We need a heated cabinet desiccator for the bench: a closed cabinet with shelves that keeps lab samples warm and dry. Our customers are small labs that now dry things in cold jars or in ovens that are far too hot. They want any temperature from 10 degrees above the room (say 22 °C) up to 50 °C, reached within an hour, and they want to see the samples from the front, both sides and above without opening it. Four shelves, each with at least 220 x 280 mm clear and good for 2 kg. Heights should change without tools in steps of 20 mm or less, and a loaded shelf pulled half out mustn't tip or drop. It also needs a place for 400 g of silica gel beads, reached from the front. Shelves and gel holder get washed in warm water with mild detergent.

It has to fit a bench space 350 wide, 500 deep and 700 high with the door shut, handle included, and weigh no more than 20 kg so one person can shift it. The door should open with one hand, under 25 N. Mains is 230 V through an ordinary IEC lead (C14 inlet). If the temperature control fails, the heat must cut off before the chamber reaches 80 °C and stay off until somebody resets it. Nothing you can touch on the outside should get above 45 °C.

Plan on 600 a year, at a middle price: not a bargain box, not a showpiece. We're a cabinet assembly shop. We have no welding, and the people on the line work with hand tools and a small press. I can pay for tooling where it also serves the sister cabinets we'll do on the same footprint in other heights, so keep the number of tools sensible.

**Design reasoning**

**What the brief asks of the structure**

The cabinet must be transparent on four sides, tight enough to stay dry, warm inside and cool outside. I design for a 60 °C set point, which leaves 10 K over the 50 °C asked, and for 25 N on each shelf against the 20 N asked. The worst shelf case is half drawn with its load at the front edge. The worst frame case is lifting the cabinet by its top.

**1. A window frame without welding**

- A folded sheet shell would need a window cut in almost every face, and welded or sealed seams. A moulded shell needs a very large tool that fits one height only.
- I choose aluminium 6063 bars pressed onto moulded corner pieces. The bar is a 20 mm square tube with 3 mm walls. A 10 mm fin and an 8 mm lip form a 9.5 mm groove, which holds both the glazing and the base panels.
- Two extruded sections, with one groove or two, and stock square tube for the sills make every bar. Other heights need only other saw lengths.
- Connectors are PA6-GF30. Their pegs are 13.6 mm square in a 14 mm bore, and crush ribs stand 0.7 mm tight at the root, so the line can press them home.
- If two posts take a whole 20 kg lift, each joint sees 100 N. Should a press fit alone let go, the cabinet would drop, so a 3 mm spring pin crosses each of the posts' 16 joints. In the thinnest peg web, 2 mm, it bears with 100/(2 x 3) = 17 MPa.
- Three rings (bottom, middle, top) are joined by posts. The lower bay holds the electrics and the upper one is the chamber.

**2. Two panes, of two materials**

- A single pane settles about halfway between chamber and room, (60 + 22)/2 = 41 °C, and higher where the fan stirs the inside. That is too close to 45 °C, so there are two 3 mm panes with 1.4 mm of air between them.
- Glass faces the warm chamber and acrylic faces the room. The glass is toughened, as plain soda-lime glass breaks into sharp shards. Glass outside too would add 1.56 litres x 1.3 kg/l = 2 kg, which takes my 18 kg estimate to the limit.
- Acrylic 477 mm long grows 477 x 0.00007 x 40 = 1.3 mm for 40 K. It has 0.7 mm of play at each end.
- A silicone gasket carries both panes. Two thin lips seal it in the groove, so a bonded window still slides in by hand.

**3. Heat from behind, not from below**

- A heated floor would lie under the gel tray, which covers 82 % of it (247 x 297 of 270 x 330 mm). Fan and heater therefore sit behind a false rear wall.
- The fan draws through a central grille and blows against the housing. The air crosses a ring heater and returns round both sides of the wall. The fan stays in the cooler air.
- Loss at 60 °C: 0.9 m² x an assumed 4.3 W/m²K x 38 K = about 150 W. The bought finned heater is rated 850 W, so the controller's output limit is locked at 25 %, or 212 W.
- The fan's 14 W alone lifts the chamber 14/3.9 = 3.6 K, which sets the lowest temperature.
- A solid-state relay pulses the heater. A 180 °C limiter sits on the fins. An 80 °C cut-out with manual reset sits on the housing, and its button stands through the rear cover.
- A 10 mm foam lining in the cover keeps the back cool.

**4. Tight, but able to breathe**

- The sealed space, fan and heater included, holds about 52 litres of air, which swell by 52 x 38/295 = 6.7 litres on warming. About 300 Pa on the door would overcome its magnet, so the housing has a 4 mm breather.
- A lip seal closes the 3 mm door gap. The floor is bedded in silicone, a silicone bead seals the housing, and leads pass through sealing grommets.

**5. A door that pulls itself shut**

- A turn latch needs a second movement and pulls at one point of a 522 mm high frame. I use a 470 mm magnetic strip with 20 N of pull, against a steel strip on the aluminium post.
- At the handle that is 20 x 307.5/303 = 20 N, less what the seal pushes back.
- The hinges lie outside the right edge. At 90° the door already stands clear of the 270 mm opening, so shelves come straight out.

**6. Shelves that move without tools**

- Pegs screwed into the posts would need a tool and give few heights. Four slotted uprights in PBT-GF30 have 26 slots each, 17.6 mm apart. The temperature probe's clip takes a top slot, as lower down it would leave a step of 35.2 mm. That leaves 25 levels, and the probe's lead runs down behind the rails.
- Each PA6-GF30 rail swings in on two hooks. The hook's neck fills its slot to 0.4 mm, so a drawn shelf can't lift the rail out.
- The shelf is clear acrylic, 258 x 320 x 4 mm, in a 4.8 mm groove that holds its rear edge down when it is half drawn.
- Sag under 25 N: 5 x 25 x 250³/(384 x 3000 x 1707) = 1 mm at room temperature, leaving out ribs and holes.
- The tray slides on the floor between two guides.

**Making it at 600 a year**

- Bars: extruded, sawn and anodised, with fins mitred and holes drilled in a jig where they have any. Only the posts' pin holes wait for assembly, where post and peg are drilled together, 18.5 mm deep against a stop, so that the drill stays out of the glazing groove. Tapped holes lie in the 3 mm wall, one diameter of M3 thread.
- Connectors, door corners, rails, uprights, shelves and tray: injection moulded, with draft, and cored where they would be thick. All open without slides.
- Panels, floor, rear wall, housing and cover: 1.5 mm aluminium 5052, laser cut, folded where needed and powder coated. They need no tool of their own.
- Acrylic panes, the door corners' ABS caps and the magnet's steel strip are laser cut. The handle is bent from stainless rod. Glass is cut, edge-ground and then toughened, with no holes.
- Gaskets are one extruded section, mitred to three lengths. The cover's foam lining is cut by knife round a template, as a die would fit this height only; the fan's gasket is die cut.
- Bought: fan, heater with limiter, cut-out, thermostat, relay, rocker switch, C14 inlet with fuse, hinges, door seal, magnet strip, feet and fasteners.

**Order of assembly**

1. Press the bottom ring together and stick on the feet. Press in the short posts, drop in the four base panels and press on the middle ring. Drill and pin the short posts' joints.
2. Screw the panels to the ring. Seal in the floor, screw down the uprights and glue on the tray guides.
3. Press in the long posts, slide in the side windows and press on the glazed top ring over the uprights' pins. Drill and pin the long posts' joints.
4. Build fan, heater and cut-out onto the housing and wire them on the bench. Screw it to the rear posts, feed its leads through the floor and seal it. Connect the earth leads of the lined cover and the rear wall, then fit the cover behind and the wall in front.
5. Fit probe, switch, thermostat and inlet. Wire the base and its earths, then close it with the plate that carries the relay.
6. Swing in the rails, then slide in tray and shelves.
7. Build the door round its window and hang it.
8. Lock the output limit. Test earth, insulation, limiter and cut-out. Stick on the cleaning label.

**Check against the brief**

| Target | Verdict |
|---|---|
| 350 x 500 x 700 mm | Met: 316 over the hinges, 451 from handle to rear screw heads, 630 high |
| 20 kg | To be weighed: 16 kg is the working figure, but my estimate by pieces is nearer 18 kg |
| View from four sides | Met: clear panes in door, both sides and top |
| 220 x 280 mm clear a shelf | Met: 248 mm between the rails, 320 mm deep |
| 2 kg a shelf | Met at room temperature when pushed home, with 1 mm of sag; creep at 60 °C to be tested |
| Steps of 20 mm, no tools | Met: 25 levels at 17.6 mm. The probe's clip sits in the top slot, where it breaks no step; the probe's reading there is to be tested |
| Half-drawn shelf stays put | Not shown: 25 N at the front edge puts 25 x 176/581 = 7.6 MPa on a row of holes, before their notch effect. That and the hooks must be worked out for 60 °C, then tested |
| 400 g of gel | Met: 0.79 litre x 0.7 kg/l = 0.55 kg |
| Samples kept dry | Not shown: leakage must be set against what the gel takes up at 50 °C |
| 10 K above the room to 50 °C | To be tested; the heat sums above allow it |
| Warm within an hour | Estimate 33 minutes to 60 °C; to be reckoned with 8 kg of samples, then tested |
| Cut-off before 80 °C, manual reset | Reset met; estimate 70 °C in the chamber, to be tested |
| Outside under 45 °C | Cover about 34 °C by calculation; panes, frame (with the sheet uprights fitted), cover screws and reset button to be tested |
| Door under 25 N | Met: about 20 N at the handle |
| Washable shelves and gel holder | Met: both are moulded plastic and lift out |
| 230 V, C14 inlet | Met: 864 W/230 V = 3.8 A through a 10 A inlet |
| No welding, hand tools and press | No welding: met. Whether a small press has the force and reach to seat a ring on four posts at once must be worked out |
| Tools shared with sister heights | Missed by the upright's mould, which fits this height only. The upright must be folded from laser-cut 2 mm sheet, which the rails' hooks fit, and be wide enough to keep its slots clear of the folds. Its foot and top pin must be worked out anew |
| Middle price, sensible number of tools | Not costed: six moulds (the sheet upright needs none), three extrusion dies and a cutting die must be priced for 600 a year |

Weak spots, which stay open:
- The aluminium bars conduct heat from chamber to room, most of all at the rear posts. Halfway is again 41 °C, so their surface must be calculated before release; the housing may need a heat break there.
- The heater is rated at four times the power it may use, so safety rests on the locked limit and two thermal switches. A ring rated near 212 W must be sought.
- On cooling, the breather draws in room air that the gel must dry.
- Alcohol crazes the acrylic, so the cleaning label forbids it.
- The fan keeps running with the door open, behind 3.5 mm grille slots.
- The press joints' pull-out force needs a test, most of all within the rings, whose own joints have no pins. Should they slip, they need pins too.

**Open points, not yet in the model that follows**

- The sheet upright: to be settled before any tool is ordered.
- The cleaning label: its wording and place.

design.py (build123d, millimetres) builds the pieces and their assembly, and ends with product, the parts list, where each made piece names the folder of its shop programs. Its other words: bodies: what moves as one, the first standing still; joins: how the copies of a body hold; joints: a tree, each at 0 in the pose drawn; after: joints that move first; holds_by: the pair that keeps a setting, or hand, or load; loose: taken away before the rest moves; stops: copies that meet at the end of a range; loops: pins that close a linkage; springs: their two ends; cables: drawn only; order: each copy with the way it comes from, and how far; show: about six seconds of the product at work; comes_out: pulls right out; bends: pressed aside as the other moves; in_place: wound, tied or threaded where it sits; carries: the load of its use; yearly: how many are made in a year; spec: the ratings, loads, sizes and flows of such a product; turn: leaves its place by turning. Part 1 of 2:

FILE: design.py
"""Heated cabinet desiccator: a double-glazed chamber with four shelves on a control base."""
from math import asin, atan, cos, degrees, radians, sin, sqrt

from build123d import *


# Frame
WIDTH, DEPTH, HEIGHT = 310, 370, 630
FOOT_H, BASE_TOP = 6, 108
TUBE, WALL = 20, 3  # the wall takes one diameter of M3 thread
FIN, FIN_T = 10, 1.5
GROOVE, LIP, LIP_T = 9.5, 8, 1.2  # glazing groove behind each fin
PEG, PEG_SIZE, PEG_WEB, CUBE_WALL = 20, TUBE - 2 * WALL - 0.4, 2.8, 2
RIB_R, RIB_SPAN, RIB_GRIP = 1, 11, 0.7  # crush ribs, 0.7 tight at the root and 0.5 on average
RIB_AT = (TUBE + RIB_GRIP) / 2 - WALL - RIB_R
CROSS_PIN_D, CROSS_PIN_L, CROSS_PIN_BORE, CROSS_PIN_IN, CROSS_PIN_SUNK = 3, 18, 1.8, PEG / 2, 0.25
CROSS_HOLE = 18.5  # ends inside the far wall, short of the groove
RECESS, RECESS_H = 13, 1
DRAFT = 0.6
SILL_TOP = BASE_TOP + TUBE
CLEAR_W, CLEAR_D = WIDTH - 2 * TUBE, DEPTH - 2 * TUBE
CLEAR_H, BASE_H = HEIGHT - TUBE - SILL_TOP, BASE_TOP - FOOT_H - TUBE
MID_Y, MID_Z = DEPTH / 2, SILL_TOP + CLEAR_H / 2

# Glazing: acrylic outside, glass inside, in a twin-channel gasket
PANE, PANE_GAP, GASKET_LEG, GASKET_BACK = 3, 1.4, 0.6, 2
GASKET_W = 2 * (PANE + GASKET_LEG) + PANE_GAP  # 0.9 under the groove
GASKET_LIPS, GASKET_LIP_ROOT, GASKET_LIP_LEAN, GASKET_LIP_H = (0.5, 4), 1, 2, 1.4  # the groove folds them by 0.5
GLASS_PLAY, ACRYLIC_PLAY, PANE_R = 0.5, 0.7, 2

# Door
DOOR_GAP, DOOR_R, DOOR_EDGE = 3, 15, 1.5
DOOR_Y = -DOOR_GAP - TUBE
CORNER_WALL, CAP_T, CAP_RIM = 3, 1.5, 2  # a flush cap closes each corner under the seal
HINGE_L, HINGE_LEAF, HINGE_T, KNUCKLE, HINGE_PIN = 50, 16, 2, 6, 3
HINGE_RISE, HINGE_SCREWS = 142, 34
HINGE_AT = Vector(WIDTH / 2 + KNUCKLE / 2, -DOOR_GAP / 2, MID_Z)
DOOR_SWING = 180 + 2 * degrees(atan((KNUCKLE / 2 - HINGE_T) / HINGE_LEAF))
HANDLE_D, HANDLE_SPAN, HANDLE_OUT, HANDLE_R, HANDLE_TAP = 10, 96, 23, 12, 8
SEAL_W, SEAL_BASE, SEAL_ROOT, SEAL_TIP, SEAL_EDGE = 6, 1, 2.4, 0.4, 2  # lip seal
SEAL_H = DOOR_GAP + 0.1  # 4.5 high when free; drawn as it lies folded, which takes under 5 N all round
STRIP_W, STRIP_L, MAGNET_T, STRIP_X = 9, 470, 2, -149.5  # magnetic catch

# Sheet
SHEET, BEND_R, SEAM = 1.5, 1.5, 0.5
BEND = SHEET + BEND_R
FLOOR_TOP = SILL_TOP + SHEET
CHAMBER_H = HEIGHT - TUBE - FLOOR_TOP
PANEL_H = BASE_H - SEAM
PANEL_Z = BASE_TOP - PANEL_H
PANEL_FLANGE, PANEL_HOLES_IN, PANEL_STUD_X = 20, 12, 30
PLATE_INSET, PLATE_SCREW_IN, PLATE_SCREWS = 6, 11, 180  # service plate
M3_CLEAR, M3_LOOSE, M4_CLEAR, M4_SUNK, STUD_D, STANDOFF_D = 3.4, 4, 4.5, 9, 4, 7.1

# Controls, as (x, z) on the cabinet
SWITCH_AT, SWITCH_CUT, SWITCH_FACE, ROCKER = (-101, 70.5), (22, 19), (25, 22), (17, 13)  # standard 22 x 19 rocker cut-out
ROCKER_TILT, ROCKER_PIVOT = 10, 0.5
TRUNNION_D, TRUNNION_SPAN, POLE_PITCH, SWITCH_POCKET, SWITCH_FLOOR, SWITCH_PLAY = 2, 20, 10, 11, 16.5, 0.1
SLEEVE_D, SLEEVE_BORE, SLEEVE_L = 4.6, 3, 8
PLUNGER_L, NOSE_D, NOSE_NECK, NOSE_REACH = 6, 1.8, 1.2, 10  # length and reach run to the nose's centre
SPRING_D, SPRING_WIRE, SPRING_FREE, SPRING_L = 2.6, 0.3, 8, 5.5  # eight active coils
SPRING_SEAT = PLUNGER_L - NOSE_REACH
BLADE_T, BLADE_H, BLADE_ARM, CRADLE_W, CONTACT_D, FULCRUM_D = 1, 4.5, 4.5, 3, 1.6, 1
BLADE_TILT = degrees(asin(NOSE_REACH * sin(radians(ROCKER_TILT)) / BLADE_H))
FULCRUM_Z = ROCKER_PIVOT - NOSE_REACH * cos(radians(ROCKER_TILT)) - BLADE_H * cos(radians(BLADE_TILT))
PLUNGER_STROKE = NOSE_REACH + BLADE_H - (ROCKER_PIVOT - FULCRUM_Z)
CONTACT_Z = FULCRUM_Z - BLADE_ARM * sin(radians(BLADE_TILT)) - CONTACT_D / 2
CONTROL_AT, CONTROL_CUT, CONTROL_FACE = (76.5, 78), (71, 29), (78, 36)  # standard 71 x 29 panel cut-out
CONTROL_OUT, CONTROL_IN, DISPLAY, DISPLAY_X = 6, 60, (40, 17), -11.5
SET_KEY, UP_KEY, DOWN_KEY, KEY_W, KEY_TRAVEL = (17, -8), (29, 3), (29, -8), 7, 0.5
VENT, VENT_PITCH, VENT_Z = (35, 3), (38, 6.6), 46.5
INLET_AT, INLET_CUT = (-80, 70), (27.5, 31.5)  # IEC 60320 C14 with fuse drawer
RELAY_AT, RELAY_BODY, RELAY_HOLES, RELAY_FOOT = (60, 0), (45, 58, 23), 47.6, 3  # standard panel-mount case on the bottom plate

# Interior
UPRIGHT_W, UPRIGHT_D, UPRIGHT_T, UPRIGHT_X, UPRIGHT_PARTING = 14, 9, 2, 133, 2
UPRIGHT_L = CHAMBER_H - 1  # clear of the top bar
UPRIGHT_FOOT, UPRIGHT_FOOT_T, UPRIGHT_SCREWS, UPRIGHT_SCREW_X = 32, 3, 23, 139.6
PIN_D, PIN_L, PIN_HOLE, PIN_X = 3.5, 7, 3.8, UPRIGHT_X + UPRIGHT_D - UPRIGHT_PARTING  # slides in the top bar
PAD_L, PAD_H, PAD_T, PAD_RAMP = 30, 2.5, 1.8, 20  # 1 short of the side glass
TICK, TICK_DEPTH, TICK_EVERY = (10, 1), 0.4, 5
RAIL_Y, RAIL_L, RAIL_H, RAIL_D, RAIL_WEB, RAIL_GROOVE = 168, 312, 10, 9, 3, 4.8
RAIL_FLARE, RAIL_FLARE_L = 1.4, 10  # lead-in
HOOK_SPAN, HOOK_W, HOOK_T, HOOK_GAP = 228, 5, 2.2, UPRIGHT_T + 0.2
HOOK_NECK, HOOK_RISE, HOOK_SEAT, HOOK_SWING = 7.2, 3, 1.5, 55
SLOT, SLOTS, SLOT_PITCH, LOWEST_LEVEL = (HOOK_W + 0.6, HOOK_NECK + 0.4), 26, 17.6, 148.4
SLOT_ZS = [LOWEST_LEVEL + n * SLOT_PITCH + RAIL_H / 2 - HOOK_NECK for n in range(SLOTS)]
LEVELS = [LOWEST_LEVEL + n * SLOT_PITCH for n in (1, 8, 15, 21)]
UPRIGHT_YS = (RAIL_Y - HOOK_SPAN / 2, RAIL_Y + HOOK_SPAN / 2)
UPRIGHT_SCREW_YS = [y + s * UPRIGHT_SCREWS / 2 for y in UPRIGHT_YS for s in (-1, 1)]
SHELF_W, SHELF_D, SHELF_T, SHELF_RIB, SHELF_RIB_W, SHELF_RIM = 258, 320, 4, 1, 1.8, 8
SHELF_LUG = (3.5, 6)  # meets the rail's end, and keeps the shelf 3 off the warm rear wall
SHELF_FRONT = RAIL_Y - RAIL_L / 2 - SHELF_LUG[1]
SHELF_HOLE, SHELF_COLUMNS, SHELF_ROWS, SHELF_PITCH = 10, (-94, -28, 28, 94), 10, 30.5
TRAY_W, TRAY_D, TRAY_H, TRAY_T, TRAY_RIM, TRAY_SKIRT, TRAY_R, TRAY_Y = 247, 297, 15, 2.5, 9, 7.5, 14, 173.5
GUIDE, GUIDE_L, GUIDE_LEAD, GUIDE_X, GUIDE_Y = 6, 270, 30, 121.5, 190  # under the tray's rim, 2 off its well
PROBE_D, PROBE_L, CLIP_D, CLIP_T, CLIP_SHANK = 5, 38, 17, 4, 7.4
CLIP_L, CLIP_NECK, CLIP_STEM, CLIP_WING, CLIP_BARB = 9, 1.5, 1.4, 0.7, 0.5
CLIP_Z = SLOT_ZS[-1] + SLOT[1] / 2  # the top slot, where the clip breaks no step
PROBE_HOLE, PROBE_HOLE_AT = 7, (-129.5, 168)
LOOM_HOLE, LOOM_HOLE_AT, LOOM_PITCH = 12, (0, 340), 3.6
CORE_D, PROBE_LEAD_D, GROMMET_SQUEEZE = 2.2, 4, 0.15

# Rear wall and heating
REAR_Y, REAR_W, REAR_H, REAR_FLANGE = 329, 236, 470, 39
REAR_Z = FLOOR_TOP + CHAMBER_H / 2
GRILLE_R, GRILLE_PITCH, GRILLE_RINGS, GRILLE_SLOT, GRILLE_SPOKE = 41, 6.3, 5, 3.5, 9
HOUSING_SCREW_PITCH = 120
WALL_SCREW_X, WALL_SCREW_PITCH = 107, 12 * SLOT_PITCH  # the heads lie between shelf positions
SPACER_L = 50
HOUSING_W, HOUSING_H = CLEAR_W - 0.5, CHAMBER_H - 1.5
HOUSING_Y = REAR_Y + 2 * SHEET + SPACER_L
HOUSING_D = HOUSING_Y - DEPTH + TUBE
BEAD, SEAM_BEAD_R = 6, 3.5
GROMMET_AT, BREATHER_AT, BREATHER = (0, -190), (90, -190), 4  # the breather keeps the chamber within 30 Pa of the room
COVER_W, COVER_H, COVER_STANDOFF, COVER_SCREW_PITCH, RESET_HOLE = 288, 498, 16, 300, 8
COVER_Y = HOUSING_Y + COVER_STANDOFF
COVER_D = COVER_Y - DEPTH - 1
INSULATION_T, INSULATION_WINDOW = 10, 60
FAN, FAN_T, FAN_BORE, FAN_HUB, FAN_HOLES, FAN_FLANGE = 92, 38, 88, 42, 82.5, 3  # standard 92 mm frame
FAN_STANDOFF, FAN_GASKET_T = 12, 2  # the gasket is squeezed to 1.5
HEATER_R, HEATER_D, HEATER_OUT, HEATER_LEG, HEATER_END = 85, 8, 15, 15, -140
HEATER_FIN_D, HEATER_FIN_T, HEATER_FINS = 24, 0.4, 40
HEATER_STUDS = [(-28, -112), (28, -112), (0, 106)]
LIMITER_AT = Vector(HEATER_R, 0, HEATER_OUT + HEATER_FIN_D / 2).rotate(Axis.Z, -50)
CUTOUT_AT, CUTOUT_HOLES = (0, HEATER_R), 30  # on the housing's back, behind the heater
REAR_EARTH, FLOOR_EARTH, PLATE_EARTH, COVER_EARTH = (-60, -190), (-60, 250), (-40, 60), (-20, -200)
HOUSING_EARTH = (60, -HOUSING_H / 2, 20)
POST_EARTH = 15.4
LUG_T, LUG_L, WASHER_T, BOND_WASHER_T = 0.8, 16, 0.5, 0.4

X, Y, Z = Vector(1, 0, 0), Vector(0, 1, 0), Vector(0, 0, 1)
UP, DOWN = (Align.CENTER, Align.CENTER, Align.MIN), (Align.CENTER, Align.CENTER, Align.MAX)
SIDES = (-1, 1)


def grid(w, h):
    return [(sx * w / 2, sy * h / 2) for sy in SIDES for sx in SIDES]


HINGE_HOLES = [s * HINGE_RISE + k * HINGE_SCREWS / 2 for s in SIDES for k in SIDES]
HOUSING_HOLES = [(n - 1.5) * HOUSING_SCREW_PITCH for n in range(4)]
SPACERS = [(s * WALL_SCREW_X, n * WALL_SCREW_PITCH) for n in (-1, 0, 1) for s in SIDES]
COVER_SCREWS = grid(2 * WALL_SCREW_X, COVER_SCREW_PITCH)
FAN_SCREWS = grid(FAN_HOLES, FAN_HOLES)
LOOM_CORES = grid(LOOM_PITCH, LOOM_PITCH)
CUTOUT_STUDS = [(CUTOUT_AT[0] + s * CUTOUT_HOLES / 2, CUTOUT_AT[1]) for s in SIDES]
RELAY_STUDS = [(RELAY_AT[0], RELAY_AT[1] + s * RELAY_HOLES / 2) for s in SIDES]
PLATE_HOLES = grid(PLATE_SCREWS, DEPTH - 2 * PLATE_SCREW_IN) + grid(WIDTH - 2 * PLATE_SCREW_IN, PLATE_SCREWS)

# Holes in one wall of a bar: mouth, direction, diameter, kind
PLATE_TAPS = [((s * PLATE_SCREWS / 2, 0, PLATE_SCREW_IN), Y, 3, "tapped") for s in SIDES]
UPRIGHT_TAPS = {s: [((s * (y - MID_Y), TUBE, WIDTH / 2 - UPRIGHT_SCREW_X), -Y, 3, "tapped") for y in UPRIGHT_SCREW_YS] for s in SIDES}
PIN_HOLES = {s: [((s * (y - MID_Y), TUBE, WIDTH / 2 - PIN_X), -Y, PIN_HOLE, "plain") for y in UPRIGHT_YS] for s in SIDES}
BOND_TAP = [((0, 0, FIN_T + PANEL_HOLES_IN), Y, 3, "tapped")]
POST_EARTH_TAP = [((0, TUBE, POST_EARTH), -Y, 3, "tapped")]
HOUSING_TAPS = [((x, TUBE / 2, TUBE), -Z, 3, "tapped") for x in HOUSING_HOLES]
POST_HINGE_TAPS = [((x, TUBE / 2, 0), Z, 3, "tapped") for x in HINGE_HOLES]
DOOR_HINGE_TAPS = [((x, 0, TUBE / 2), Y, 3, "tapped") for x in HINGE_HOLES]
HANDLE_HOLES = [((s * HANDLE_SPAN / 2, TUBE / 2, z), way, M4_CLEAR, kind) for s in SIDES for z, way, kind in ((0, Z, "plain"), (TUBE, -Z, "sunk"))]

# Cross pins, through a post's outer wall and its peg into the far wall; a quarter turn between the ends lets all connectors be alike
SHORT_PINS, LONG_PINS = [[((s * (length / 2 - CROSS_PIN_IN), *at), way, CROSS_PIN_D, "pin") for s, at, way in ((1, (TUBE / 2, 0), Z), (-1, (0, TUBE / 2), Y))]
                         for length in (BASE_H, CLEAR_H)]

# Bars: length, grooves, mitred ends, holes
BARS = {
    "Bottom cross bar": (CLEAR_W, 1, SIDES, PLATE_TAPS),
    "Bottom side bar": (CLEAR_D, 1, SIDES, PLATE_TAPS),
    "Short post": (BASE_H, 2, (-1,), POST_EARTH_TAP + SHORT_PINS),
    "Sill": (CLEAR_W, 0, (), BOND_TAP),
    "Middle bar left": (CLEAR_D, 1, SIDES, UPRIGHT_TAPS[1] + BOND_TAP),
    "Middle bar right": (CLEAR_D, 1, SIDES, UPRIGHT_TAPS[-1] + BOND_TAP),
    "Front post": (CLEAR_H, 1, SIDES, LONG_PINS),
    "Hinge post": (CLEAR_H, 1, SIDES, POST_HINGE_TAPS + LONG_PINS),
    "Rear post": (CLEAR_H, 1, SIDES, HOUSING_TAPS + LONG_PINS),
    "Cross bar": (CLEAR_W, 1, SIDES, []),
    "Top bar left": (CLEAR_D, 2, SIDES, PIN_HOLES[-1]),
    "Top bar right": (CLEAR_D, 2, SIDES, PIN_HOLES[1]),
    "Handle stile": (CLEAR_H, 1, SIDES, HANDLE_HOLES),
    "Hinge stile": (CLEAR_H, 1, SIDES, DOOR_HINGE_TAPS),
}
WINDOWS = {"Side": (CLEAR_D, CLEAR_H), "Top": (CLEAR_W, CLEAR_D), "Door": (CLEAR_W, CLEAR_H)}


# ---------------------------------------------------------------- Frame
def bar_section(grooves):
    """Square tube; each groove lies between a fin, flush with an outer face, and a shorter lip."""
    with BuildSketch() as section:
        with Locations((TUBE / 2, TUBE / 2)):
            Rectangle(TUBE, TUBE)
            Rectangle(TUBE - 2 * WALL, TUBE - 2 * WALL, mode=Mode.SUBTRACT)
        for level, reach, thick in ((0, FIN, FIN_T), (FIN_T + GROOVE, LIP, LIP_T)):
            if grooves > 0:
                with Locations((TUBE, level)):
                    Rectangle(reach, thick, align=Align.MIN)
            if grooves > 1:
                with Locations((level, TUBE)):
                    Rectangle(thick, reach, align=Align.MIN)
    return section.sketch


def make_bar(name):
    length, grooves, ends, holes = BARS[name]
    with BuildPart() as bar:
        extrude(Plane.YZ * bar_section(grooves), length / 2, both=True)
        for plane in (Plane.XY, Plane.XZ)[:grooves]:
            with BuildSketch(plane):  # the fins meet their neighbours in a mitre
                for s in ends:
                    Polygon((s * length / 2, TUBE), (s * length / 2, TUBE + FIN), (s * (length / 2 - FIN), TUBE + FIN), align=None)
            extrude(amount=TUBE, both=True, mode=Mode.SUBTRACT)
        for at, way, d, kind in holes:
            with Locations(Plane(at, z_dir=way)):
                Cylinder(d / 2, CROSS_HOLE if kind == "pin" else WALL, align=UP, mode=Mode.SUBTRACT)
                if kind == "sunk":
                    Cone(M4_SUNK / 2, d / 2, (M4_SUNK - d) / 2, align=UP, mode=Mode.SUBTRACT)
    return bar.part


def crush_rib():
    """V-shaped rib along z from a connector's shoulder, with a lead-in"""
    with BuildPart() as rib:
        with BuildSketch(Plane.XY.offset(-0.5)):
            RegularPolygon(RIB_R, 4)
        extrude(amount=PEG - 4.5, taper=DRAFT)
        extrude(rib.faces().sort_by(Axis.Z)[-1], 3, taper=8)
    return rib.part


def side_peg():
    """Ribbed peg along x, pocketed from both sides down to a middle web"""
    root, tip = TUBE / 2 - 1, TUBE / 2 + PEG
    with BuildPart() as peg:
        with BuildSketch():
            with Locations((root, 0)):
                Rectangle(tip - root, PEG_SIZE, align=(Align.MIN, Align.CENTER))
        extrude(amount=PEG_SIZE / 2, taper=DRAFT)
        with BuildSketch(Plane.XY.offset(1)):
            with Locations((TUBE / 2 + PEG / 2 - 1, 0)):
                RectangleRounded(PEG - 3, PEG_SIZE - 5, 1.5)
        extrude(amount=PEG_SIZE / 2, taper=-DRAFT, mode=Mode.SUBTRACT)
        chamfer([e for e in peg.faces().sort_by(Axis.X)[-1].edges() if e.center().Z > 0], 0.8)
        mirror(about=Plane.XY)
        with Locations([Plane((TUBE / 2, y, z), z_dir=X) for y, z in grid(RIB_SPAN, 2 * RIB_AT) + [(-RIB_AT, 0), (RIB_AT, 0)]]):
            add(crush_rib())
    return peg.part


def make_connector(turns, pins):
    """Cube with a recess in its outer face, one X-shaped peg along z, side pegs at the given angles and holes for the posts' cross pins."""
    with BuildPart() as connector:
        with BuildSketch():
            Rectangle(TUBE, TUBE)
        extrude(amount=TUBE / 2, both=True, taper=DRAFT)
        with BuildSketch(Plane.XY.offset(TUBE / 2)):
            Rectangle(PEG_SIZE, PEG_SIZE)
        extrude(amount=PEG, taper=DRAFT)
        chamfer(connector.faces().sort_by(Axis.Z)[-1].edges(), 0.8)
        with Locations([(x, y, TUBE / 2) for x, y in grid(RIB_SPAN, 2 * RIB_AT) + grid(2 * RIB_AT, RIB_SPAN)]):
            add(crush_rib())
        with BuildSketch(Plane.XY.offset(TUBE / 2 + PEG)) as pockets:
            Rectangle(TUBE - 2 * CUBE_WALL, TUBE - 2 * CUBE_WALL)
            with PolarLocations(0, 2, 45, 180):
                Rectangle(2 * TUBE, PEG_WEB, mode=Mode.SUBTRACT)
            fillet(pockets.vertices(), 0.7)
        extrude(amount=-(PEG + TUBE - RECESS_H - 3), taper=DRAFT, mode=Mode.SUBTRACT)
        with BuildSketch(Plane.XY.offset(-TUBE / 2)):
            RectangleRounded(RECESS, RECESS, 1)
        extrude(amount=RECESS_H, taper=5, mode=Mode.SUBTRACT)
        with Locations([Rot(0, 0, turn) for turn in turns]):
            add(side_peg())
        with Locations([Plane(at, z_dir=way) for at, way in pins]):
            Cylinder(CROSS_PIN_D / 2, TUBE, mode=Mode.SUBTRACT)
    return connector.part


def make_corner_connector():
    """The post takes one side peg or the other, by corner; both are drawn with the pin's hole, but only the post's is drilled."""
    return make_connector((0, 90), [((TUBE / 2 + CROSS_PIN_IN, 0, 0), Y), ((0, TUBE / 2 + CROSS_PIN_IN, 0), Z)])


def make_middle_connector():
    return make_connector((0, 90, -90), [((0, s * (TUBE / 2 + CROSS_PIN_IN), 0), way) for s, way in ((1, Z), (-1, X))])


def door_corner_outline():
    with BuildSketch() as outline:
        Rectangle(TUBE, TUBE)
        fillet(outline.vertices().sort_by(Axis((0, 0, 0), (1, 1, 0)))[0], DOOR_R)
    return outline.sketch


def make_door_corner():
    with BuildPart() as corner:
        extrude(door_corner_outline(), TUBE / 2, both=True, taper=DRAFT)
        fillet([e for e in corner.faces().sort_by(Axis.Z)[0].edges() if min(e.center().X, e.center().Y) < -1], DOOR_EDGE)
        for rim_w, depth in ((CORNER_WALL, TUBE - CORNER_WALL), (CAP_RIM, CAP_T)):  # cored from behind, with a seat for the cap
            with BuildSketch(Plane.XY.offset(TUBE / 2)):
                offset(door_corner_outline(), -rim_w)
            extrude(amount=-depth, taper=DRAFT, mode=Mode.SUBTRACT)
        with Locations(Rot(0, 0, 0), Rot(0, 0, 90)):
            add(side_peg())
    return corner.part


def make_corner_cap():
    with BuildPart() as cap:
        with BuildSketch():
            offset(door_corner_outline(), -CAP_RIM - 0.15)
        extrude(amount=CAP_T)
    return cap.part


# ---------------------------------------------------------------- Glazing and seals
def mitred(section, length):
    """A strip along x whose ends are cut at 45 degrees; its full length lies at y = 0."""
    with BuildPart() as strip:
        extrude(Plane.YZ * section, length / 2, both=True)
        with BuildSketch():
            Trapezoid(length, TUBE, 45, align=(Align.CENTER, Align.MIN))
        extrude(amount=TUBE, both=True, mode=Mode.INTERSECT)
    return strip.part


def gasket_section():
    """The body slides in the groove; two thin lips, drawn free, seal on the chamber's side and push it against the fin."""
    with BuildSketch() as section:
        Rectangle(LIP, GASKET_W, align=Align.MIN)
        with Locations((GASKET_BACK, GASKET_LEG), (GASKET_BACK, GASKET_LEG + PANE + PANE_GAP)):
            Rectangle(LIP, PANE, align=Align.MIN, mode=Mode.SUBTRACT)
        with Locations([(x, GASKET_W) for x in GASKET_LIPS]):
            Polygon((0, 0), (GASKET_LIP_ROOT, 0), (GASKET_LIP_ROOT + GASKET_LIP_LEAN, GASKET_LIP_H), (GASKET_LIP_LEAN, GASKET_LIP_H), align=None)
    return section.sketch


def seal_section():
    """A flat base with a tapered lip, whose edge lies folded against the frame."""
    with BuildSketch() as section:
        Rectangle(SEAL_W, SEAL_BASE, align=Align.MIN)
        Polygon((0, SEAL_BASE), (SEAL_ROOT, SEAL_BASE), (SEAL_W, SEAL_H - SEAL_TIP), (SEAL_W, SEAL_H), align=None)
    return section.sketch


def make_gasket(length):
    return mitred(gasket_section(), length)


def seal_length(clear):
    return clear + 2 * (SEAL_EDGE + SEAL_W)


def make_door_seal(clear):
    return mitred(seal_section(), seal_length(clear))


def pane_size(window, play):
    return [side - 2 * (GASKET_BACK + play) for side in WINDOWS[window]]


def make_pane(window, play):
    with BuildPart() as pane:
        with BuildSketch():
            RectangleRounded(*pane_size(window, play), PANE_R)
        extrude(amount=PANE)
    return pane.part


def make_strip(thick, notches=()):
    with BuildPart() as strip:
        with BuildSketch():
            RectangleRounded(STRIP_L, STRIP_W, 1)
        extrude(amount=thick)
        for x in notches:
            with Locations((x, STRIP_W / 2)):
                Hole(2.5)
    return strip.part


def make_magnet_strip():
    """Notched for the key of the handle's screws."""
    return make_strip(MAGNET_T, [s * HANDLE_SPAN / 2 for s in SIDES])


def make_counter_strip():
    return make_strip(DOOR_GAP - MAGNET_T)


def make_fan_gasket():
    with BuildPart() as gasket:
        with BuildSketch():
            RectangleRounded(FAN + 2, FAN + 2, 5)
            Circle(GRILLE_R + GRILLE_SLOT / 2, mode=Mode.SUBTRACT)
        extrude(amount=FAN_GASKET_T)
    return gasket.part


def make_handle():
    with BuildPart() as handle:
        with BuildLine(Plane.XZ):
            FilletPolyline(*[(s * HANDLE_SPAN / 2, z) for s, z in ((-1, 0), (-1, HANDLE_OUT), (1, HANDLE_OUT), (1, 0))], radius=HANDLE_R)
        with BuildSketch():
            with Locations((-HANDLE_SPAN / 2, 0)):
                Circle(HANDLE_D / 2)
        sweep()
        with GridLocations(HANDLE_SPAN, 0, 2, 1):  # M4 at the standard 96 mm handle centres
            Cylinder(2, HANDLE_TAP, align=UP, mode=Mode.SUBTRACT)
            Cylinder(1.65, HANDLE_TAP + 2, align=UP, mode=Mode.SUBTRACT)
    return handle.part


# ---------------------------------------------------------------- Sheet metal
def flange(out, width, height, leg=None):
    """A 90 degree fold whose outer face stands at x = out; the leg may be wider than the bend."""
    with BuildPart() as fold:
        with BuildSketch(Plane.XZ):
            with Locations((out - BEND, BEND)):
                Circle(BEND)
                Circle(BEND_R, mode=Mode.SUBTRACT)
                Rectangle(BEND, BEND, align=(Align.MIN, Align.MAX), mode=Mode.INTERSECT)
        extrude(amount=width / 2, both=True)
        with Locations((out, 0, BEND)):
            Box(SHEET, leg or width, height - BEND, align=(Align.MAX, Align.CENTER, Align.MIN))
    return fold.part


def make_base_panel(clear, cuts=None):
    """End flanges fill the posts' grooves; the top flange carries an earth stud and is screwed to the bar above"""
    width, face_h = clear - 2 * SEAM, PANEL_H - BEND
    with BuildPart() as panel:
        with BuildSketch():
            Rectangle(width - 2 * BEND, face_h, align=(Align.CENTER, Align.MIN))
            if cuts:
                add(cuts, mode=Mode.SUBTRACT)
        extrude(amount=SHEET)
        with Locations([Location((0, face_h / 2, 0), turn) for turn in (0, 180)]):
            add(flange(width / 2, face_h, GROOVE - SEAM))
        add(flange(PANEL_H, clear - 2 * FIN, PANEL_FLANGE), rotation=(0, 0, 90))
        for x, d in ((0, M3_LOOSE), (PANEL_STUD_X, STUD_D)):
            with Locations(Plane((x, PANEL_H, PANEL_HOLES_IN), z_dir=Y)):
                Hole(d / 2, SHEET)
    return panel.part


def panel_cuts(side, windows):
    """Windows and six vent slots of the front (side -1) or back (side 1) panel."""
    with BuildSketch() as cuts:
        for (x, z), size in windows:
            with Locations((side * x, z - PANEL_Z)):
                Rectangle(*size)
        with Locations((side * CONTROL_AT[0], VENT_Z - PANEL_Z)):
            with GridLocations(*VENT_PITCH, 2, 3):
                SlotOverall(*VENT)
    return cuts.sketch


def make_fascia():
    return make_base_panel(CLEAR_W, panel_cuts(-1, [(SWITCH_AT, SWITCH_CUT), (CONTROL_AT, CONTROL_CUT)]))


def make_back_panel():
    return make_base_panel(CLEAR_W, panel_cuts(1, [(INLET_AT, INLET_CUT)]))


def make_side_panel():
    return make_base_panel(CLEAR_D)


def make_bottom_plate():
    with BuildPart() as plate:
        with BuildSketch() as outline:
            Rectangle(WIDTH - 2 * PLATE_INSET, CLEAR_D - 2)
            Rectangle(CLEAR_W - 2, DEPTH - 2 * PLATE_INSET)
            fillet(outline.vertices(), 2)
        extrude(amount=SHEET)
        with Locations(PLATE_HOLES):
            Hole(M3_LOOSE / 2)
        with Locations(PLATE_EARTH, *RELAY_STUDS):
            Hole(STUD_D / 2)
    return plate.part


def make_floor():
    with BuildPart() as floor:
        with BuildSketch():
            with Locations((0, MID_Y)):
                Rectangle(CLEAR_W - 2 * SEAM, DEPTH - 2)
                Rectangle(2 * (UPRIGHT_X + UPRIGHT_D), CLEAR_D - 2 * SEAM)
            with Locations([(s * (UPRIGHT_X + UPRIGHT_D), y) for s in SIDES for y in UPRIGHT_SCREW_YS]):
                SlotCenterToCenter(2 * (UPRIGHT_X + UPRIGHT_D - UPRIGHT_SCREW_X), M3_LOOSE, mode=Mode.SUBTRACT)
        extrude(amount=SHEET)
        for at, d in ((PROBE_HOLE_AT, PROBE_HOLE), (LOOM_HOLE_AT, LOOM_HOLE), (FLOOR_EARTH, STUD_D)):
            with Locations(at):
                Hole(d / 2)
    return floor.part


def make_rear_wall():
    """The fan draws through the grille; warm air returns round the two side flanges."""
    with BuildPart() as wall:
        with BuildSketch():
            Rectangle(REAR_W - 2 * BEND, REAR_H)
            for r in (GRILLE_R - n * GRILLE_PITCH for n in range(GRILLE_RINGS)):
                start = degrees(asin((GRILLE_SPOKE + GRILLE_SLOT) / 2 / r))
                with BuildLine(mode=Mode.PRIVATE):
                    arc = CenterArc((0, 0), r, start, 90 - 2 * start)
                with PolarLocations(0, 4):
                    SlotArc(arc, GRILLE_SLOT, mode=Mode.SUBTRACT)
        extrude(amount=SHEET)
        with PolarLocations(0, 2):
            add(flange(REAR_W / 2, REAR_H, REAR_FLANGE))
        with Locations(REAR_EARTH):  # flush stud
            Hole(STUD_D / 2)
        with Locations(SPACERS):
            Hole(M4_CLEAR / 2)
    return wall.part


def pan(width, height, depth):
    face_w, face_h = width - 2 * BEND, height - 2 * BEND
    with BuildPart() as folded:
        Box(face_w, face_h, SHEET, align=UP)
        with PolarLocations(0, 2):
            add(flange(width / 2, face_h, depth, height))
        with PolarLocations(0, 2, 90):
            add(flange(height / 2, face_w, depth, width - 2 * (SHEET + SEAM)))
    return folded.part


def make_housing():
    """Black pan that closes the chamber behind the rear wall; it carries fan, heater and cut-out, and is wired on the bench."""
    with BuildPart() as housing:
        add(pan(HOUSING_W, HOUSING_H, HOUSING_D))
        for places, d in ((SPACERS + HEATER_STUDS + CUTOUT_STUDS, STUD_D), (FAN_SCREWS + COVER_SCREWS, STANDOFF_D),
                          ([GROMMET_AT], LOOM_HOLE), ([BREATHER_AT], BREATHER)):
            with Locations(places):
                Hole(d / 2)
        with Locations([Plane((0, y + MID_Z - REAR_Z, HOUSING_D - TUBE / 2), z_dir=X) for y in HOUSING_HOLES]):
            Cylinder(M3_LOOSE / 2, WIDTH, mode=Mode.SUBTRACT)
        with Locations(Plane(HOUSING_EARTH, z_dir=-Y)):
            Hole(STUD_D / 2, SHEET)
    return housing.part


def make_sealant():
    """Silicone bead round the housing on the frame's back, and along its four corner seams."""
    frame = HOUSING_Y - DEPTH
    with BuildPart() as bead:
        with BuildSketch(Plane.XY.offset(frame)):
            Rectangle(HOUSING_W + 2 * BEAD, HOUSING_H + 2 * BEAD)
        extrude(amount=-BEAD, taper=40)
        Box(HOUSING_W, HOUSING_H, frame, align=UP, mode=Mode.SUBTRACT)
        with Locations([(x, y, frame) for x, y in grid(HOUSING_W - 2 * SHEET, HOUSING_H - 2 * SHEET)]):
            Cylinder(SEAM_BEAD_R, frame + 1, align=DOWN)
        add(pan(HOUSING_W, HOUSING_H, HOUSING_D), mode=Mode.SUBTRACT)
    return bead.part


def make_rear_cover():
    """Outer skin, 8 clear of the housing's sides; the cut-out's reset button stands through it."""
    with BuildPart() as cover:
        add(pan(COVER_W, COVER_H, COVER_D))
        for places, d in ((COVER_SCREWS, M4_CLEAR + 0.5), ([CUTOUT_AT], RESET_HOLE), ([COVER_EARTH], STUD_D)):
            with Locations(places):
                Hole(d / 2)
    return cover.part


def make_insulation():
    """Lines the cover, outside the chamber's air."""
    with BuildPart() as mat:
        Box(COVER_W - 2 * BEND - 2, COVER_H - 2 * BEND - 2, INSULATION_T, align=UP)
        with Locations(COVER_SCREWS):
            Hole(STANDOFF_D)
        with Locations(CUTOUT_AT, GROMMET_AT):
            Hole(INSULATION_WINDOW / 2)
    return mat.part


# ---------------------------------------------------------------- Interior
def fork_slots():
    with BuildPart() as slots:
        with BuildSketch(Plane.ZX):
            with GridLocations(0, UPRIGHT_SCREWS, 1, 2):
                SlotCenterToCenter(2 * (UPRIGHT_X + UPRIGHT_D - UPRIGHT_SCREW_X), M3_CLEAR)
        extrude(amount=UPRIGHT_FOOT_T)
    return slots.part


def make_upright():
    """Channel with 26 slots for the rails' hooks, a tick over every fifth, a forked foot and a pin at the top."""
    with BuildPart() as upright:
        with BuildSketch(Plane.XY.offset(UPRIGHT_PARTING)) as outline:
            Rectangle(UPRIGHT_W, UPRIGHT_L, align=(Align.CENTER, Align.MIN))
            Rectangle(UPRIGHT_FOOT, UPRIGHT_FOOT_T, align=(Align.CENTER, Align.MIN))
        extrude(amount=UPRIGHT_D - UPRIGHT_PARTING, taper=DRAFT)
        extrude(outline.sketch, -UPRIGHT_PARTING, taper=DRAFT)
        with Locations(Plane((0, UPRIGHT_L - 1, UPRIGHT_PARTING), z_dir=Y)):
            Cylinder(PIN_D / 2, PIN_L + 1, align=UP)
        chamfer(upright.faces().sort_by(Axis.Y)[-1].edges(), 2, 1)
        with BuildSketch():
            with Locations((0, UPRIGHT_L / 2)):
                RectangleRounded(UPRIGHT_W - 2 * UPRIGHT_T, UPRIGHT_L - 2 * UPRIGHT_FOOT_T, 1)
        extrude(amount=UPRIGHT_D - UPRIGHT_T, taper=DRAFT, mode=Mode.SUBTRACT)
        with BuildSketch(Plane.XY.offset(UPRIGHT_D)):
            with Locations([(0, z - FLOOR_TOP) for z in SLOT_ZS]):
                Rectangle(*SLOT, align=(Align.CENTER, Align.MIN))
        extrude(amount=-UPRIGHT_T, mode=Mode.SUBTRACT)
        with BuildSketch(Plane.XY.offset(UPRIGHT_D)):
            with Locations([(0, z + (SLOT[1] + SLOT_PITCH) / 2 - FLOOR_TOP) for z in SLOT_ZS[TICK_EVERY - 1::TICK_EVERY]]):
                Rectangle(*TICK)
        extrude(amount=-TICK_DEPTH, mode=Mode.SUBTRACT)
        with BuildSketch(*[Plane.YZ.offset(s * (UPRIGHT_W - UPRIGHT_T) / 2) for s in SIDES]):  # pads that back it against the glass
            with Locations((UPRIGHT_L / 2, 0)):
                Trapezoid(PAD_L, PAD_H, PAD_RAMP, rotation=180, align=(Align.CENTER, Align.MIN))
        extrude(amount=PAD_T / 2, both=True)
        add(fork_slots(), mode=Mode.SUBTRACT)
    return upright.part


def hook_throats():
    """Room for the upright's web over each hook's neck"""
    with BuildPart() as throats:
        with BuildSketch(Plane.XZ.offset(-RAIL_H / 2)):
            with Locations([(s * HOOK_SPAN / 2, -HOOK_GAP) for s in SIDES]):
                Trapezoid(HOOK_W + 2, HOOK_GAP, 95, align=(Align.CENTER, Align.MIN))
        extrude(amount=-HOOK_RISE - 1)
    return throats.part


def make_rail():
    """Each hook swings in tongue first. Its neck then fills the slot, so a drawn shelf can't lift the rail, and load keeps it swung down."""
    with BuildPart() as rail:
        with BuildSketch():
            Rectangle(RAIL_L, RAIL_H)
        extrude(amount=RAIL_D, taper=DRAFT)
        with BuildSketch(Plane.XY.offset(RAIL_WEB)):
            half, mouth = RAIL_GROOVE / 2, RAIL_GROOVE / 2 + RAIL_FLARE
            Polygon((0, 0), (RAIL_L / 2, 0), (RAIL_L / 2, mouth), (RAIL_L / 2 - RAIL_FLARE_L, half), (0, half), align=None)
            mirror(about=Plane.XZ)
            mirror(about=Plane.YZ)
        extrude(amount=RAIL_D, taper=-DRAFT, mode=Mode.SUBTRACT)
        with BuildSketch():
            with Locations([(s * HOOK_SPAN / 2, RAIL_H / 2 - HOOK_NECK) for s in SIDES]):
                Rectangle(HOOK_W, HOOK_NECK + HOOK_RISE, align=(Align.CENTER, Align.MIN))
        extrude(amount=-HOOK_GAP - HOOK_T, taper=DRAFT)
        chamfer(rail.edges().group_by(Axis.Z)[0].group_by(Axis.Y)[0], HOOK_GAP + HOOK_T - HOOK_SEAT)
        add(hook_throats(), mode=Mode.SUBTRACT)
    return rail.part


def make_shelf():
    with BuildPart() as shelf:
        with BuildSketch() as outline:
            RectangleRounded(SHELF_W, SHELF_D, 3)
            with Locations((0, (SHELF_LUG[1] - SHELF_D) / 2)):
                RectangleRounded(SHELF_W + 2 * SHELF_LUG[0], SHELF_LUG[1], 1)
            fillet([v for v in outline.vertices() if abs(abs(v.X) - SHELF_W / 2) < 0.01 and v.Y < 0], 0.8)
        extrude(amount=SHELF_T, taper=1)
        with BuildSketch():  # centre rib, and a cross rib between the rows of holes; they end short of the rails
            Rectangle(SHELF_RIB_W, SHELF_D - 2 * SHELF_RIM)
            with GridLocations(0, SHELF_PITCH, 1, SHELF_ROWS - 1):
                Rectangle(SHELF_W - 2 * SHELF_RIM, SHELF_RIB_W)
        extrude(amount=-SHELF_RIB)
        with BuildSketch(Plane.XY.offset(SHELF_T)):
            with Locations([(x, 0) for x in SHELF_COLUMNS]):
                with GridLocations(0, SHELF_PITCH, 1, SHELF_ROWS):
                    Circle(SHELF_HOLE / 2)
        extrude(amount=-SHELF_T, taper=1, mode=Mode.SUBTRACT)
    return shelf.part


def make_tray_guide():
    with BuildPart() as guide:
        with BuildSketch():
            Trapezoid(GUIDE_L, GUIDE, GUIDE_LEAD)
        extrude(amount=GUIDE / 2, both=True)
    return guide.part


def make_tray():
    with BuildPart() as tray:
        for inset, mode in ((0, Mode.ADD), (TRAY_T, Mode.SUBTRACT)):  # turned-down rim
            with BuildSketch(Plane.XY.offset(TRAY_H - TRAY_SKIRT)):
                RectangleRounded(TRAY_W - 2 * inset, TRAY_D - 2 * inset, TRAY_R - inset)
            extrude(amount=TRAY_SKIRT - inset, taper=2, mode=mode)
        for inset, top, mode in ((TRAY_RIM - TRAY_T, TRAY_H - TRAY_T, Mode.ADD), (TRAY_RIM, TRAY_H, Mode.SUBTRACT)):  # well
            with BuildPart(mode=mode) as well:
                with BuildSketch(Plane.XY.offset(top)):
                    RectangleRounded(TRAY_W - 2 * inset, TRAY_D - 2 * inset, TRAY_R - inset)
                extrude(amount=TRAY_T - TRAY_H, taper=4)
                fillet(well.edges().group_by(Axis.Z)[0], TRAY_RIM + 2 - inset)
        fillet(tray.faces().sort_by(Axis.Z)[-1].edges(), 1.5)
    return tray.part


# ---------------------------------------------------------------- Bought parts
def make_foot():
    with BuildPart() as foot:
        with BuildSketch():
            RectangleRounded(TUBE - 1, TUBE - 1, 4)
        extrude(amount=-FOOT_H, taper=20)
    return foot.part


def make_hinge_leaf(side):
    """Frame leaf (side 1) with three knuckles and the pin, or door leaf (side -1) with two."""
    pitch, inner = HINGE_L / 5, Align.MIN if side > 0 else Align.MAX
    with BuildPart() as leaf:
        with Locations((-KNUCKLE / 2, side * (KNUCKLE / 2 + 0.2), 0)):
            Box(HINGE_T, HINGE_LEAF - KNUCKLE / 2 - 0.2, HINGE_L, align=(Align.MIN, inner, Align.CENTER))
        for n in (-2, 0, 2) if side > 0 else (-1, 1):
            with Locations((0, 0, n * pitch)):
                Cylinder(KNUCKLE / 2, pitch - 0.1)
            with Locations((-KNUCKLE / 2, 0, n * pitch)):
                Box(HINGE_T, KNUCKLE, pitch - 0.1, align=(Align.MIN, inner, Align.CENTER))
        Cylinder(HINGE_PIN / 2 + (0 if side > 0 else 0.03), HINGE_L, mode=Mode.ADD if side > 0 else Mode.SUBTRACT)
        with Locations([Plane((HINGE_T - KNUCKLE / 2, side * (TUBE + DOOR_GAP) / 2, s * HINGE_SCREWS / 2), z_dir=X) for s in SIDES]):
            CounterSinkHole(M3_CLEAR / 2, 3.36, counter_sink_angle=90)
    return leaf.part


def make_screw(d, length, head_d, head_h, key, countersunk=False):
    with BuildPart() as screw:
        Cylinder(d / 2, length, align=DOWN)
        if countersunk:
            Cone(d / 2, head_d / 2, head_h, align=DOWN)
        else:
            Cylinder(head_d / 2, head_h, align=UP)
            fillet(screw.edges().sort_by(Axis.Z)[-1], 0.8 * head_h)
        with BuildSketch(screw.faces().sort_by(Axis.Z)[-1]):
            RegularPolygon(key / 2, 6, major_radius=False)
        extrude(amount=-0.6 * head_h, mode=Mode.SUBTRACT)
    return screw.part


def make_hex(length):
    """M4 nut or spacer."""
    with BuildPart() as nut:
        with BuildSketch():
            RegularPolygon(3.5, 6, major_radius=False)
            Circle(STUD_D / 2, mode=Mode.SUBTRACT)
        extrude(amount=length)
    return nut.part


def make_stud(length):
    with BuildPart() as stud:
        Cylinder(STUD_D / 2, length, align=UP)
    return stud.part


def make_washer(outside, bore, thick):
    with BuildPart() as washer:
        Cylinder(outside / 2, thick, align=UP)
        Hole(bore / 2)
    return washer.part


def make_lug(ring, bore):
    with BuildPart() as lug:
        Cylinder(ring / 2, LUG_T, align=UP)
        Box(LUG_L, 3.5, LUG_T, align=(Align.MIN, Align.CENTER, Align.MIN))
        with Locations((LUG_L, 0)):
            Box(7, 3.5, 3.5, align=(Align.MAX, Align.CENTER, Align.MIN))
        Hole(bore / 2)
    return lug.part


def make_grommet(hole, lead, leads):
    """Each lead has a bore of its own, which seals on it and grips it."""
    with BuildPart() as grommet:
        with Locations((0, 0, SHEET / 2)):
            Cylinder(hole / 2 + 1.5, 3 * SHEET)
            Cylinder(hole, SHEET, mode=Mode.SUBTRACT)
            Cylinder(hole / 2, SHEET)
        with Locations(leads):
            Cylinder(lead * (1 - GROMMET_SQUEEZE) / 2, 6 * SHEET, mode=Mode.SUBTRACT)
    return grommet.part


def make_probe():
    with BuildPart() as probe:
        Cylinder(PROBE_D / 2, PROBE_L)
        fillet(probe.edges().sort_by(Axis.Z)[0], 2)
    return probe.part


def make_probe_clip():
    """Round base with jaws for the probe, and an arrowhead whose two wings snap behind a slot of the upright."""
    with BuildPart() as clip:
        Cylinder(CLIP_D / 2, CLIP_T, align=UP)
        with BuildSketch(Plane.YZ):
            with Locations((0, CLIP_T + PROBE_D / 2)):
                Circle(PROBE_D / 2 + 1.2)
                Circle(PROBE_D / 2, mode=Mode.SUBTRACT)
                Rectangle(PROBE_D - 1, PROBE_D, align=(Align.CENTER, Align.MIN), mode=Mode.SUBTRACT)
        extrude(amount=4, both=True)
        with BuildSketch(Plane.XZ):
            neck, stem, barb = SLOT[0] / 2, CLIP_STEM / 2, SLOT[0] / 2 + CLIP_BARB
            Polygon((0, 0), (0, -CLIP_L), (stem + CLIP_WING / 2, -CLIP_L), (barb, -UPRIGHT_T), (barb - CLIP_WING, -UPRIGHT_T),
                    (stem, 1 - CLIP_L), (stem, -CLIP_NECK), (neck, -CLIP_NECK), (neck, 0), align=None)
            mirror(about=Plane.YZ)
        extrude(amount=CLIP_SHANK / 2, both=True)
    return clip.part


SWITCH_TABS = [(x, y, -26) for x, y in grid(POLE_PITCH, 10)]
CONTROL_TERMINALS = [(10 * n - 25, 0, -CONTROL_IN - 8) for n in range(6)]  # L, N, drive plus, drive minus, probe, probe
RELAY_TABS = [(x, y, RELAY_BODY[2]) for x, y in grid(26, 44)]  # plus, minus, line, load
INLET_TABS = [(7, 4, -32), (-7, 4, -32), (0, 10, -32)]  # L behind its fuse, N, earth
FAN_TABS = [(s * 5, -FAN / 2 - 8, 8) for s in SIDES]
HEATER_TABS = [(s * HEATER_LEG, HEATER_END - 10, HEATER_OUT) for s in SIDES]
DISC_TABS = [(0, s * 15, 8) for s in SIDES]


def panel_unit(face, out, cut, depth, tabs, barbs=True):
    """Bezel, body, blade terminals and, if it snaps in, two spring barbs behind the panel."""
    with BuildPart() as unit:
        with BuildSketch():
            RectangleRounded(*face, 2)
        extrude(amount=out)
        fillet(unit.edges().group_by(Axis.Z)[-1], out / 4)
        Box(cut[0] - 0.2, cut[1] - 0.2, depth, align=DOWN)
        if barbs:
            with BuildSketch(Plane.XZ):
                with Locations((0, -SHEET)):
                    Trapezoid(cut[0] + 1, 8, 84, rotation=180, align=(Align.CENTER, Align.MIN))
            extrude(amount=4, both=True)
        with Locations(tabs):
            Box(0.8, 4.8, 8, align=UP)
    return unit.part


def make_switch():
    """Each pole has a slot with the supply's contact below, and the load's fulcrum and rest; case and terminals are one solid"""
    with BuildPart() as switch:
        add(panel_unit(SWITCH_FACE, 2.5, SWITCH_CUT, 18, SWITCH_TABS))
        Box(ROCKER[0] + 0.4, ROCKER[1] + 1.6, 2 * SWITCH_POCKET, mode=Mode.SUBTRACT)
        with Locations((0, 0, ROCKER_PIVOT)):
            Cylinder(TRUNNION_D / 2, TRUNNION_SPAN + SWITCH_PLAY, rotation=(0, 90, 0), mode=Mode.SUBTRACT)
        with GridLocations(POLE_PITCH, 0, 2, 1):
            Box(BLADE_T + 2 * SWITCH_PLAY, 2 * (BLADE_ARM + CONTACT_D), SWITCH_FLOOR, align=DOWN, mode=Mode.SUBTRACT)
            with Locations((0, 0, FULCRUM_Z)):
                Cylinder(FULCRUM_D / 2 - 0.02, 2 * BLADE_T, rotation=(0, 90, 0))
            with Locations([(0, s * BLADE_ARM, CONTACT_Z) for s in SIDES]):
                Box(2 * BLADE_T, CONTACT_D, BLADE_T, align=DOWN)
    return switch.part


def make_rocker():
    with BuildPart() as rocker:
        with BuildSketch(Plane.YZ):
            half = ROCKER[1] / 2
            Polygon((-half, -2), (half, -2), (half, 3.8), (0, 3), (-half, 3.8), align=None)
        extrude(amount=ROCKER[0] / 2, both=True)
        Cylinder((TRUNNION_D - SWITCH_PLAY) / 2, TRUNNION_SPAN, rotation=(0, 90, 0))
        with GridLocations(POLE_PITCH, 0, 2, 1):  # a sleeve for each pole's spring and plunger
            Cylinder(SLEEVE_D / 2, SLEEVE_L, align=DOWN)
            with Locations((0, 0, SPRING_SEAT + SPRING_L)):
                Cylinder(SLEEVE_BORE / 2, SPRING_L + PLUNGER_L, align=DOWN, mode=Mode.SUBTRACT)
    return rocker.part


def make_switch_spring():
    return make_washer(SPRING_D, SPRING_D - 2 * SPRING_WIRE, SPRING_L)


def make_switch_plunger():
    """Greased; its ball nose sits in the contact blade's cradle."""
    with BuildPart() as plunger:
        Sphere(NOSE_D / 2)
        Cylinder(NOSE_NECK / 2, PLUNGER_L, align=UP)
        with Locations((0, 0, PLUNGER_L)):
            Cylinder((SLEEVE_BORE - SWITCH_PLAY) / 2, SLEEVE_L + SPRING_SEAT, align=DOWN)
    return plunger.part


def make_contact_blade():
    """See-saw with a cradle over its fulcrum; past centre the plunger throws it onto the contact, or onto the rest."""
    with BuildPart() as blade:
        with BuildSketch(Plane.YZ):
            SlotCenterToCenter(2 * BLADE_ARM, CONTACT_D)
            Circle(CRADLE_W / 2)
            Rectangle(CRADLE_W, BLADE_H, align=(Align.CENTER, Align.MIN))
            Circle(FULCRUM_D / 2, mode=Mode.SUBTRACT)
            with Locations((0, BLADE_H)):
                Circle(NOSE_D / 2, mode=Mode.SUBTRACT)
        extrude(amount=BLADE_T / 2, both=True)
    return blade.part


def make_key(corners):
    with BuildPart() as key:
        with BuildSketch():
            Rectangle(KEY_W, KEY_W) if corners == 4 else Triangle(a=KEY_W, b=KEY_W, c=KEY_W)
        extrude(amount=2)
    return key.part


def make_display():
    with BuildPart() as display:
        Box(*DISPLAY, 1, align=UP)
    return display.part

def make_controller():
    with BuildPart() as controller:
        add(panel_unit(CONTROL_FACE, CONTROL_OUT, CONTROL_CUT, CONTROL_IN, CONTROL_TERMINALS, barbs=False))
        with BuildSketch(Plane.XY.offset(CONTROL_OUT)):
            with Locations((DISPLAY_X, 0)):
                Rectangle(*DISPLAY)
            with Locations(SET_KEY):
                Rectangle(KEY_W + 0.1, KEY_W + 0.1)
            with Locations(Location(UP_KEY), Location(DOWN_KEY, 180)):
                Triangle(a=KEY_W + 0.15, b=KEY_W + 0.15, c=KEY_W + 0.15)
        extrude(amount=-1.2 - KEY_TRAVEL, mode=Mode.SUBTRACT)
    return controller.part


def make_controller_clip():
    with BuildPart() as clip:
        with BuildSketch():
            RectangleRounded(*CONTROL_FACE, 2)
            Rectangle(CONTROL_CUT[0] - 0.2, CONTROL_CUT[1] - 0.2, mode=Mode.SUBTRACT)
        extrude(amount=-8)
    return clip.part


def make_inlet():  # IEC 60320 C14
    with BuildPart() as inlet:
        add(panel_unit((31, 35), 3, INLET_CUT, 24, INLET_TABS))
        with BuildSketch(Plane.XY.offset(3)) as mouth:
            with Locations((0, 6)):
                Rectangle(24.2, 16.4)
            chamfer(mouth.vertices().group_by(Axis.Y)[-1], 5)
        extrude(amount=-17, mode=Mode.SUBTRACT)
        for x, y, length in ((-7, 4, 12), (7, 4, 12), (0, 8, 15)):
            with Locations((x, y, -14)):
                Box(2, 4, length, align=UP)
        with Locations((0, -10, 3)):  # fuse drawer
            Box(24, 9, 1, align=UP)
    return inlet.part


def make_relay():
    """Solid-state relay on a metal foot, with four blades."""
    with BuildPart() as relay:
        Box(*RELAY_BODY, align=UP)
        with BuildSketch(Plane.XY.offset(RELAY_FOOT)):
            with GridLocations(0, RELAY_BODY[1], 1, 2):
                SlotCenterToCenter(RELAY_BODY[1] - RELAY_HOLES, 13, rotation=90)
        extrude(amount=RELAY_BODY[2], mode=Mode.SUBTRACT)
        with GridLocations(0, RELAY_HOLES, 1, 2):
            Hole(M4_CLEAR / 2)
        with Locations(RELAY_TABS):
            Box(0.8, 4.8, 8, align=UP)
    return relay.part


def make_fan():
    with BuildPart() as fan:
        with BuildSketch(Plane.XY, Plane.XY.offset(FAN_T - FAN_FLANGE)):
            RectangleRounded(FAN, FAN, 5)
        extrude(amount=FAN_FLANGE)
        Cylinder(FAN / 2 - 0.5, FAN_T, align=UP)
        Hole(FAN_BORE / 2)
        with Locations(FAN_SCREWS):
            Hole(M4_CLEAR / 2)
        with BuildSketch(Plane.XY.offset(FAN_T)):  # motor on four struts
            Circle(FAN_HUB / 2)
            with PolarLocations(0, 2, 0, 180):
                Rectangle(FAN_BORE + 1, 4)
        extrude(amount=-FAN_FLANGE)
        with Locations((0, 0, FAN_T)):
            Cylinder(4, 15, align=DOWN)
        with Locations(FAN_TABS):
            Box(2.8, 9.5, 0.5, align=(Align.CENTER, Align.MIN, Align.CENTER))
    return fan.part


def make_fan_rotor():
    with BuildPart() as rotor:
        with Locations((0, 0, FAN_T / 2 - 1)):
            Cylinder(FAN_HUB / 2, FAN_T - 6)
            with PolarLocations(29.5, 7):
                Box(23, 30, 1.2, rotation=(50, 0, 0))
        with Locations((0, 0, FAN_T)):
            Cylinder(4.03, 15, align=DOWN, mode=Mode.SUBTRACT)
    return rotor.part
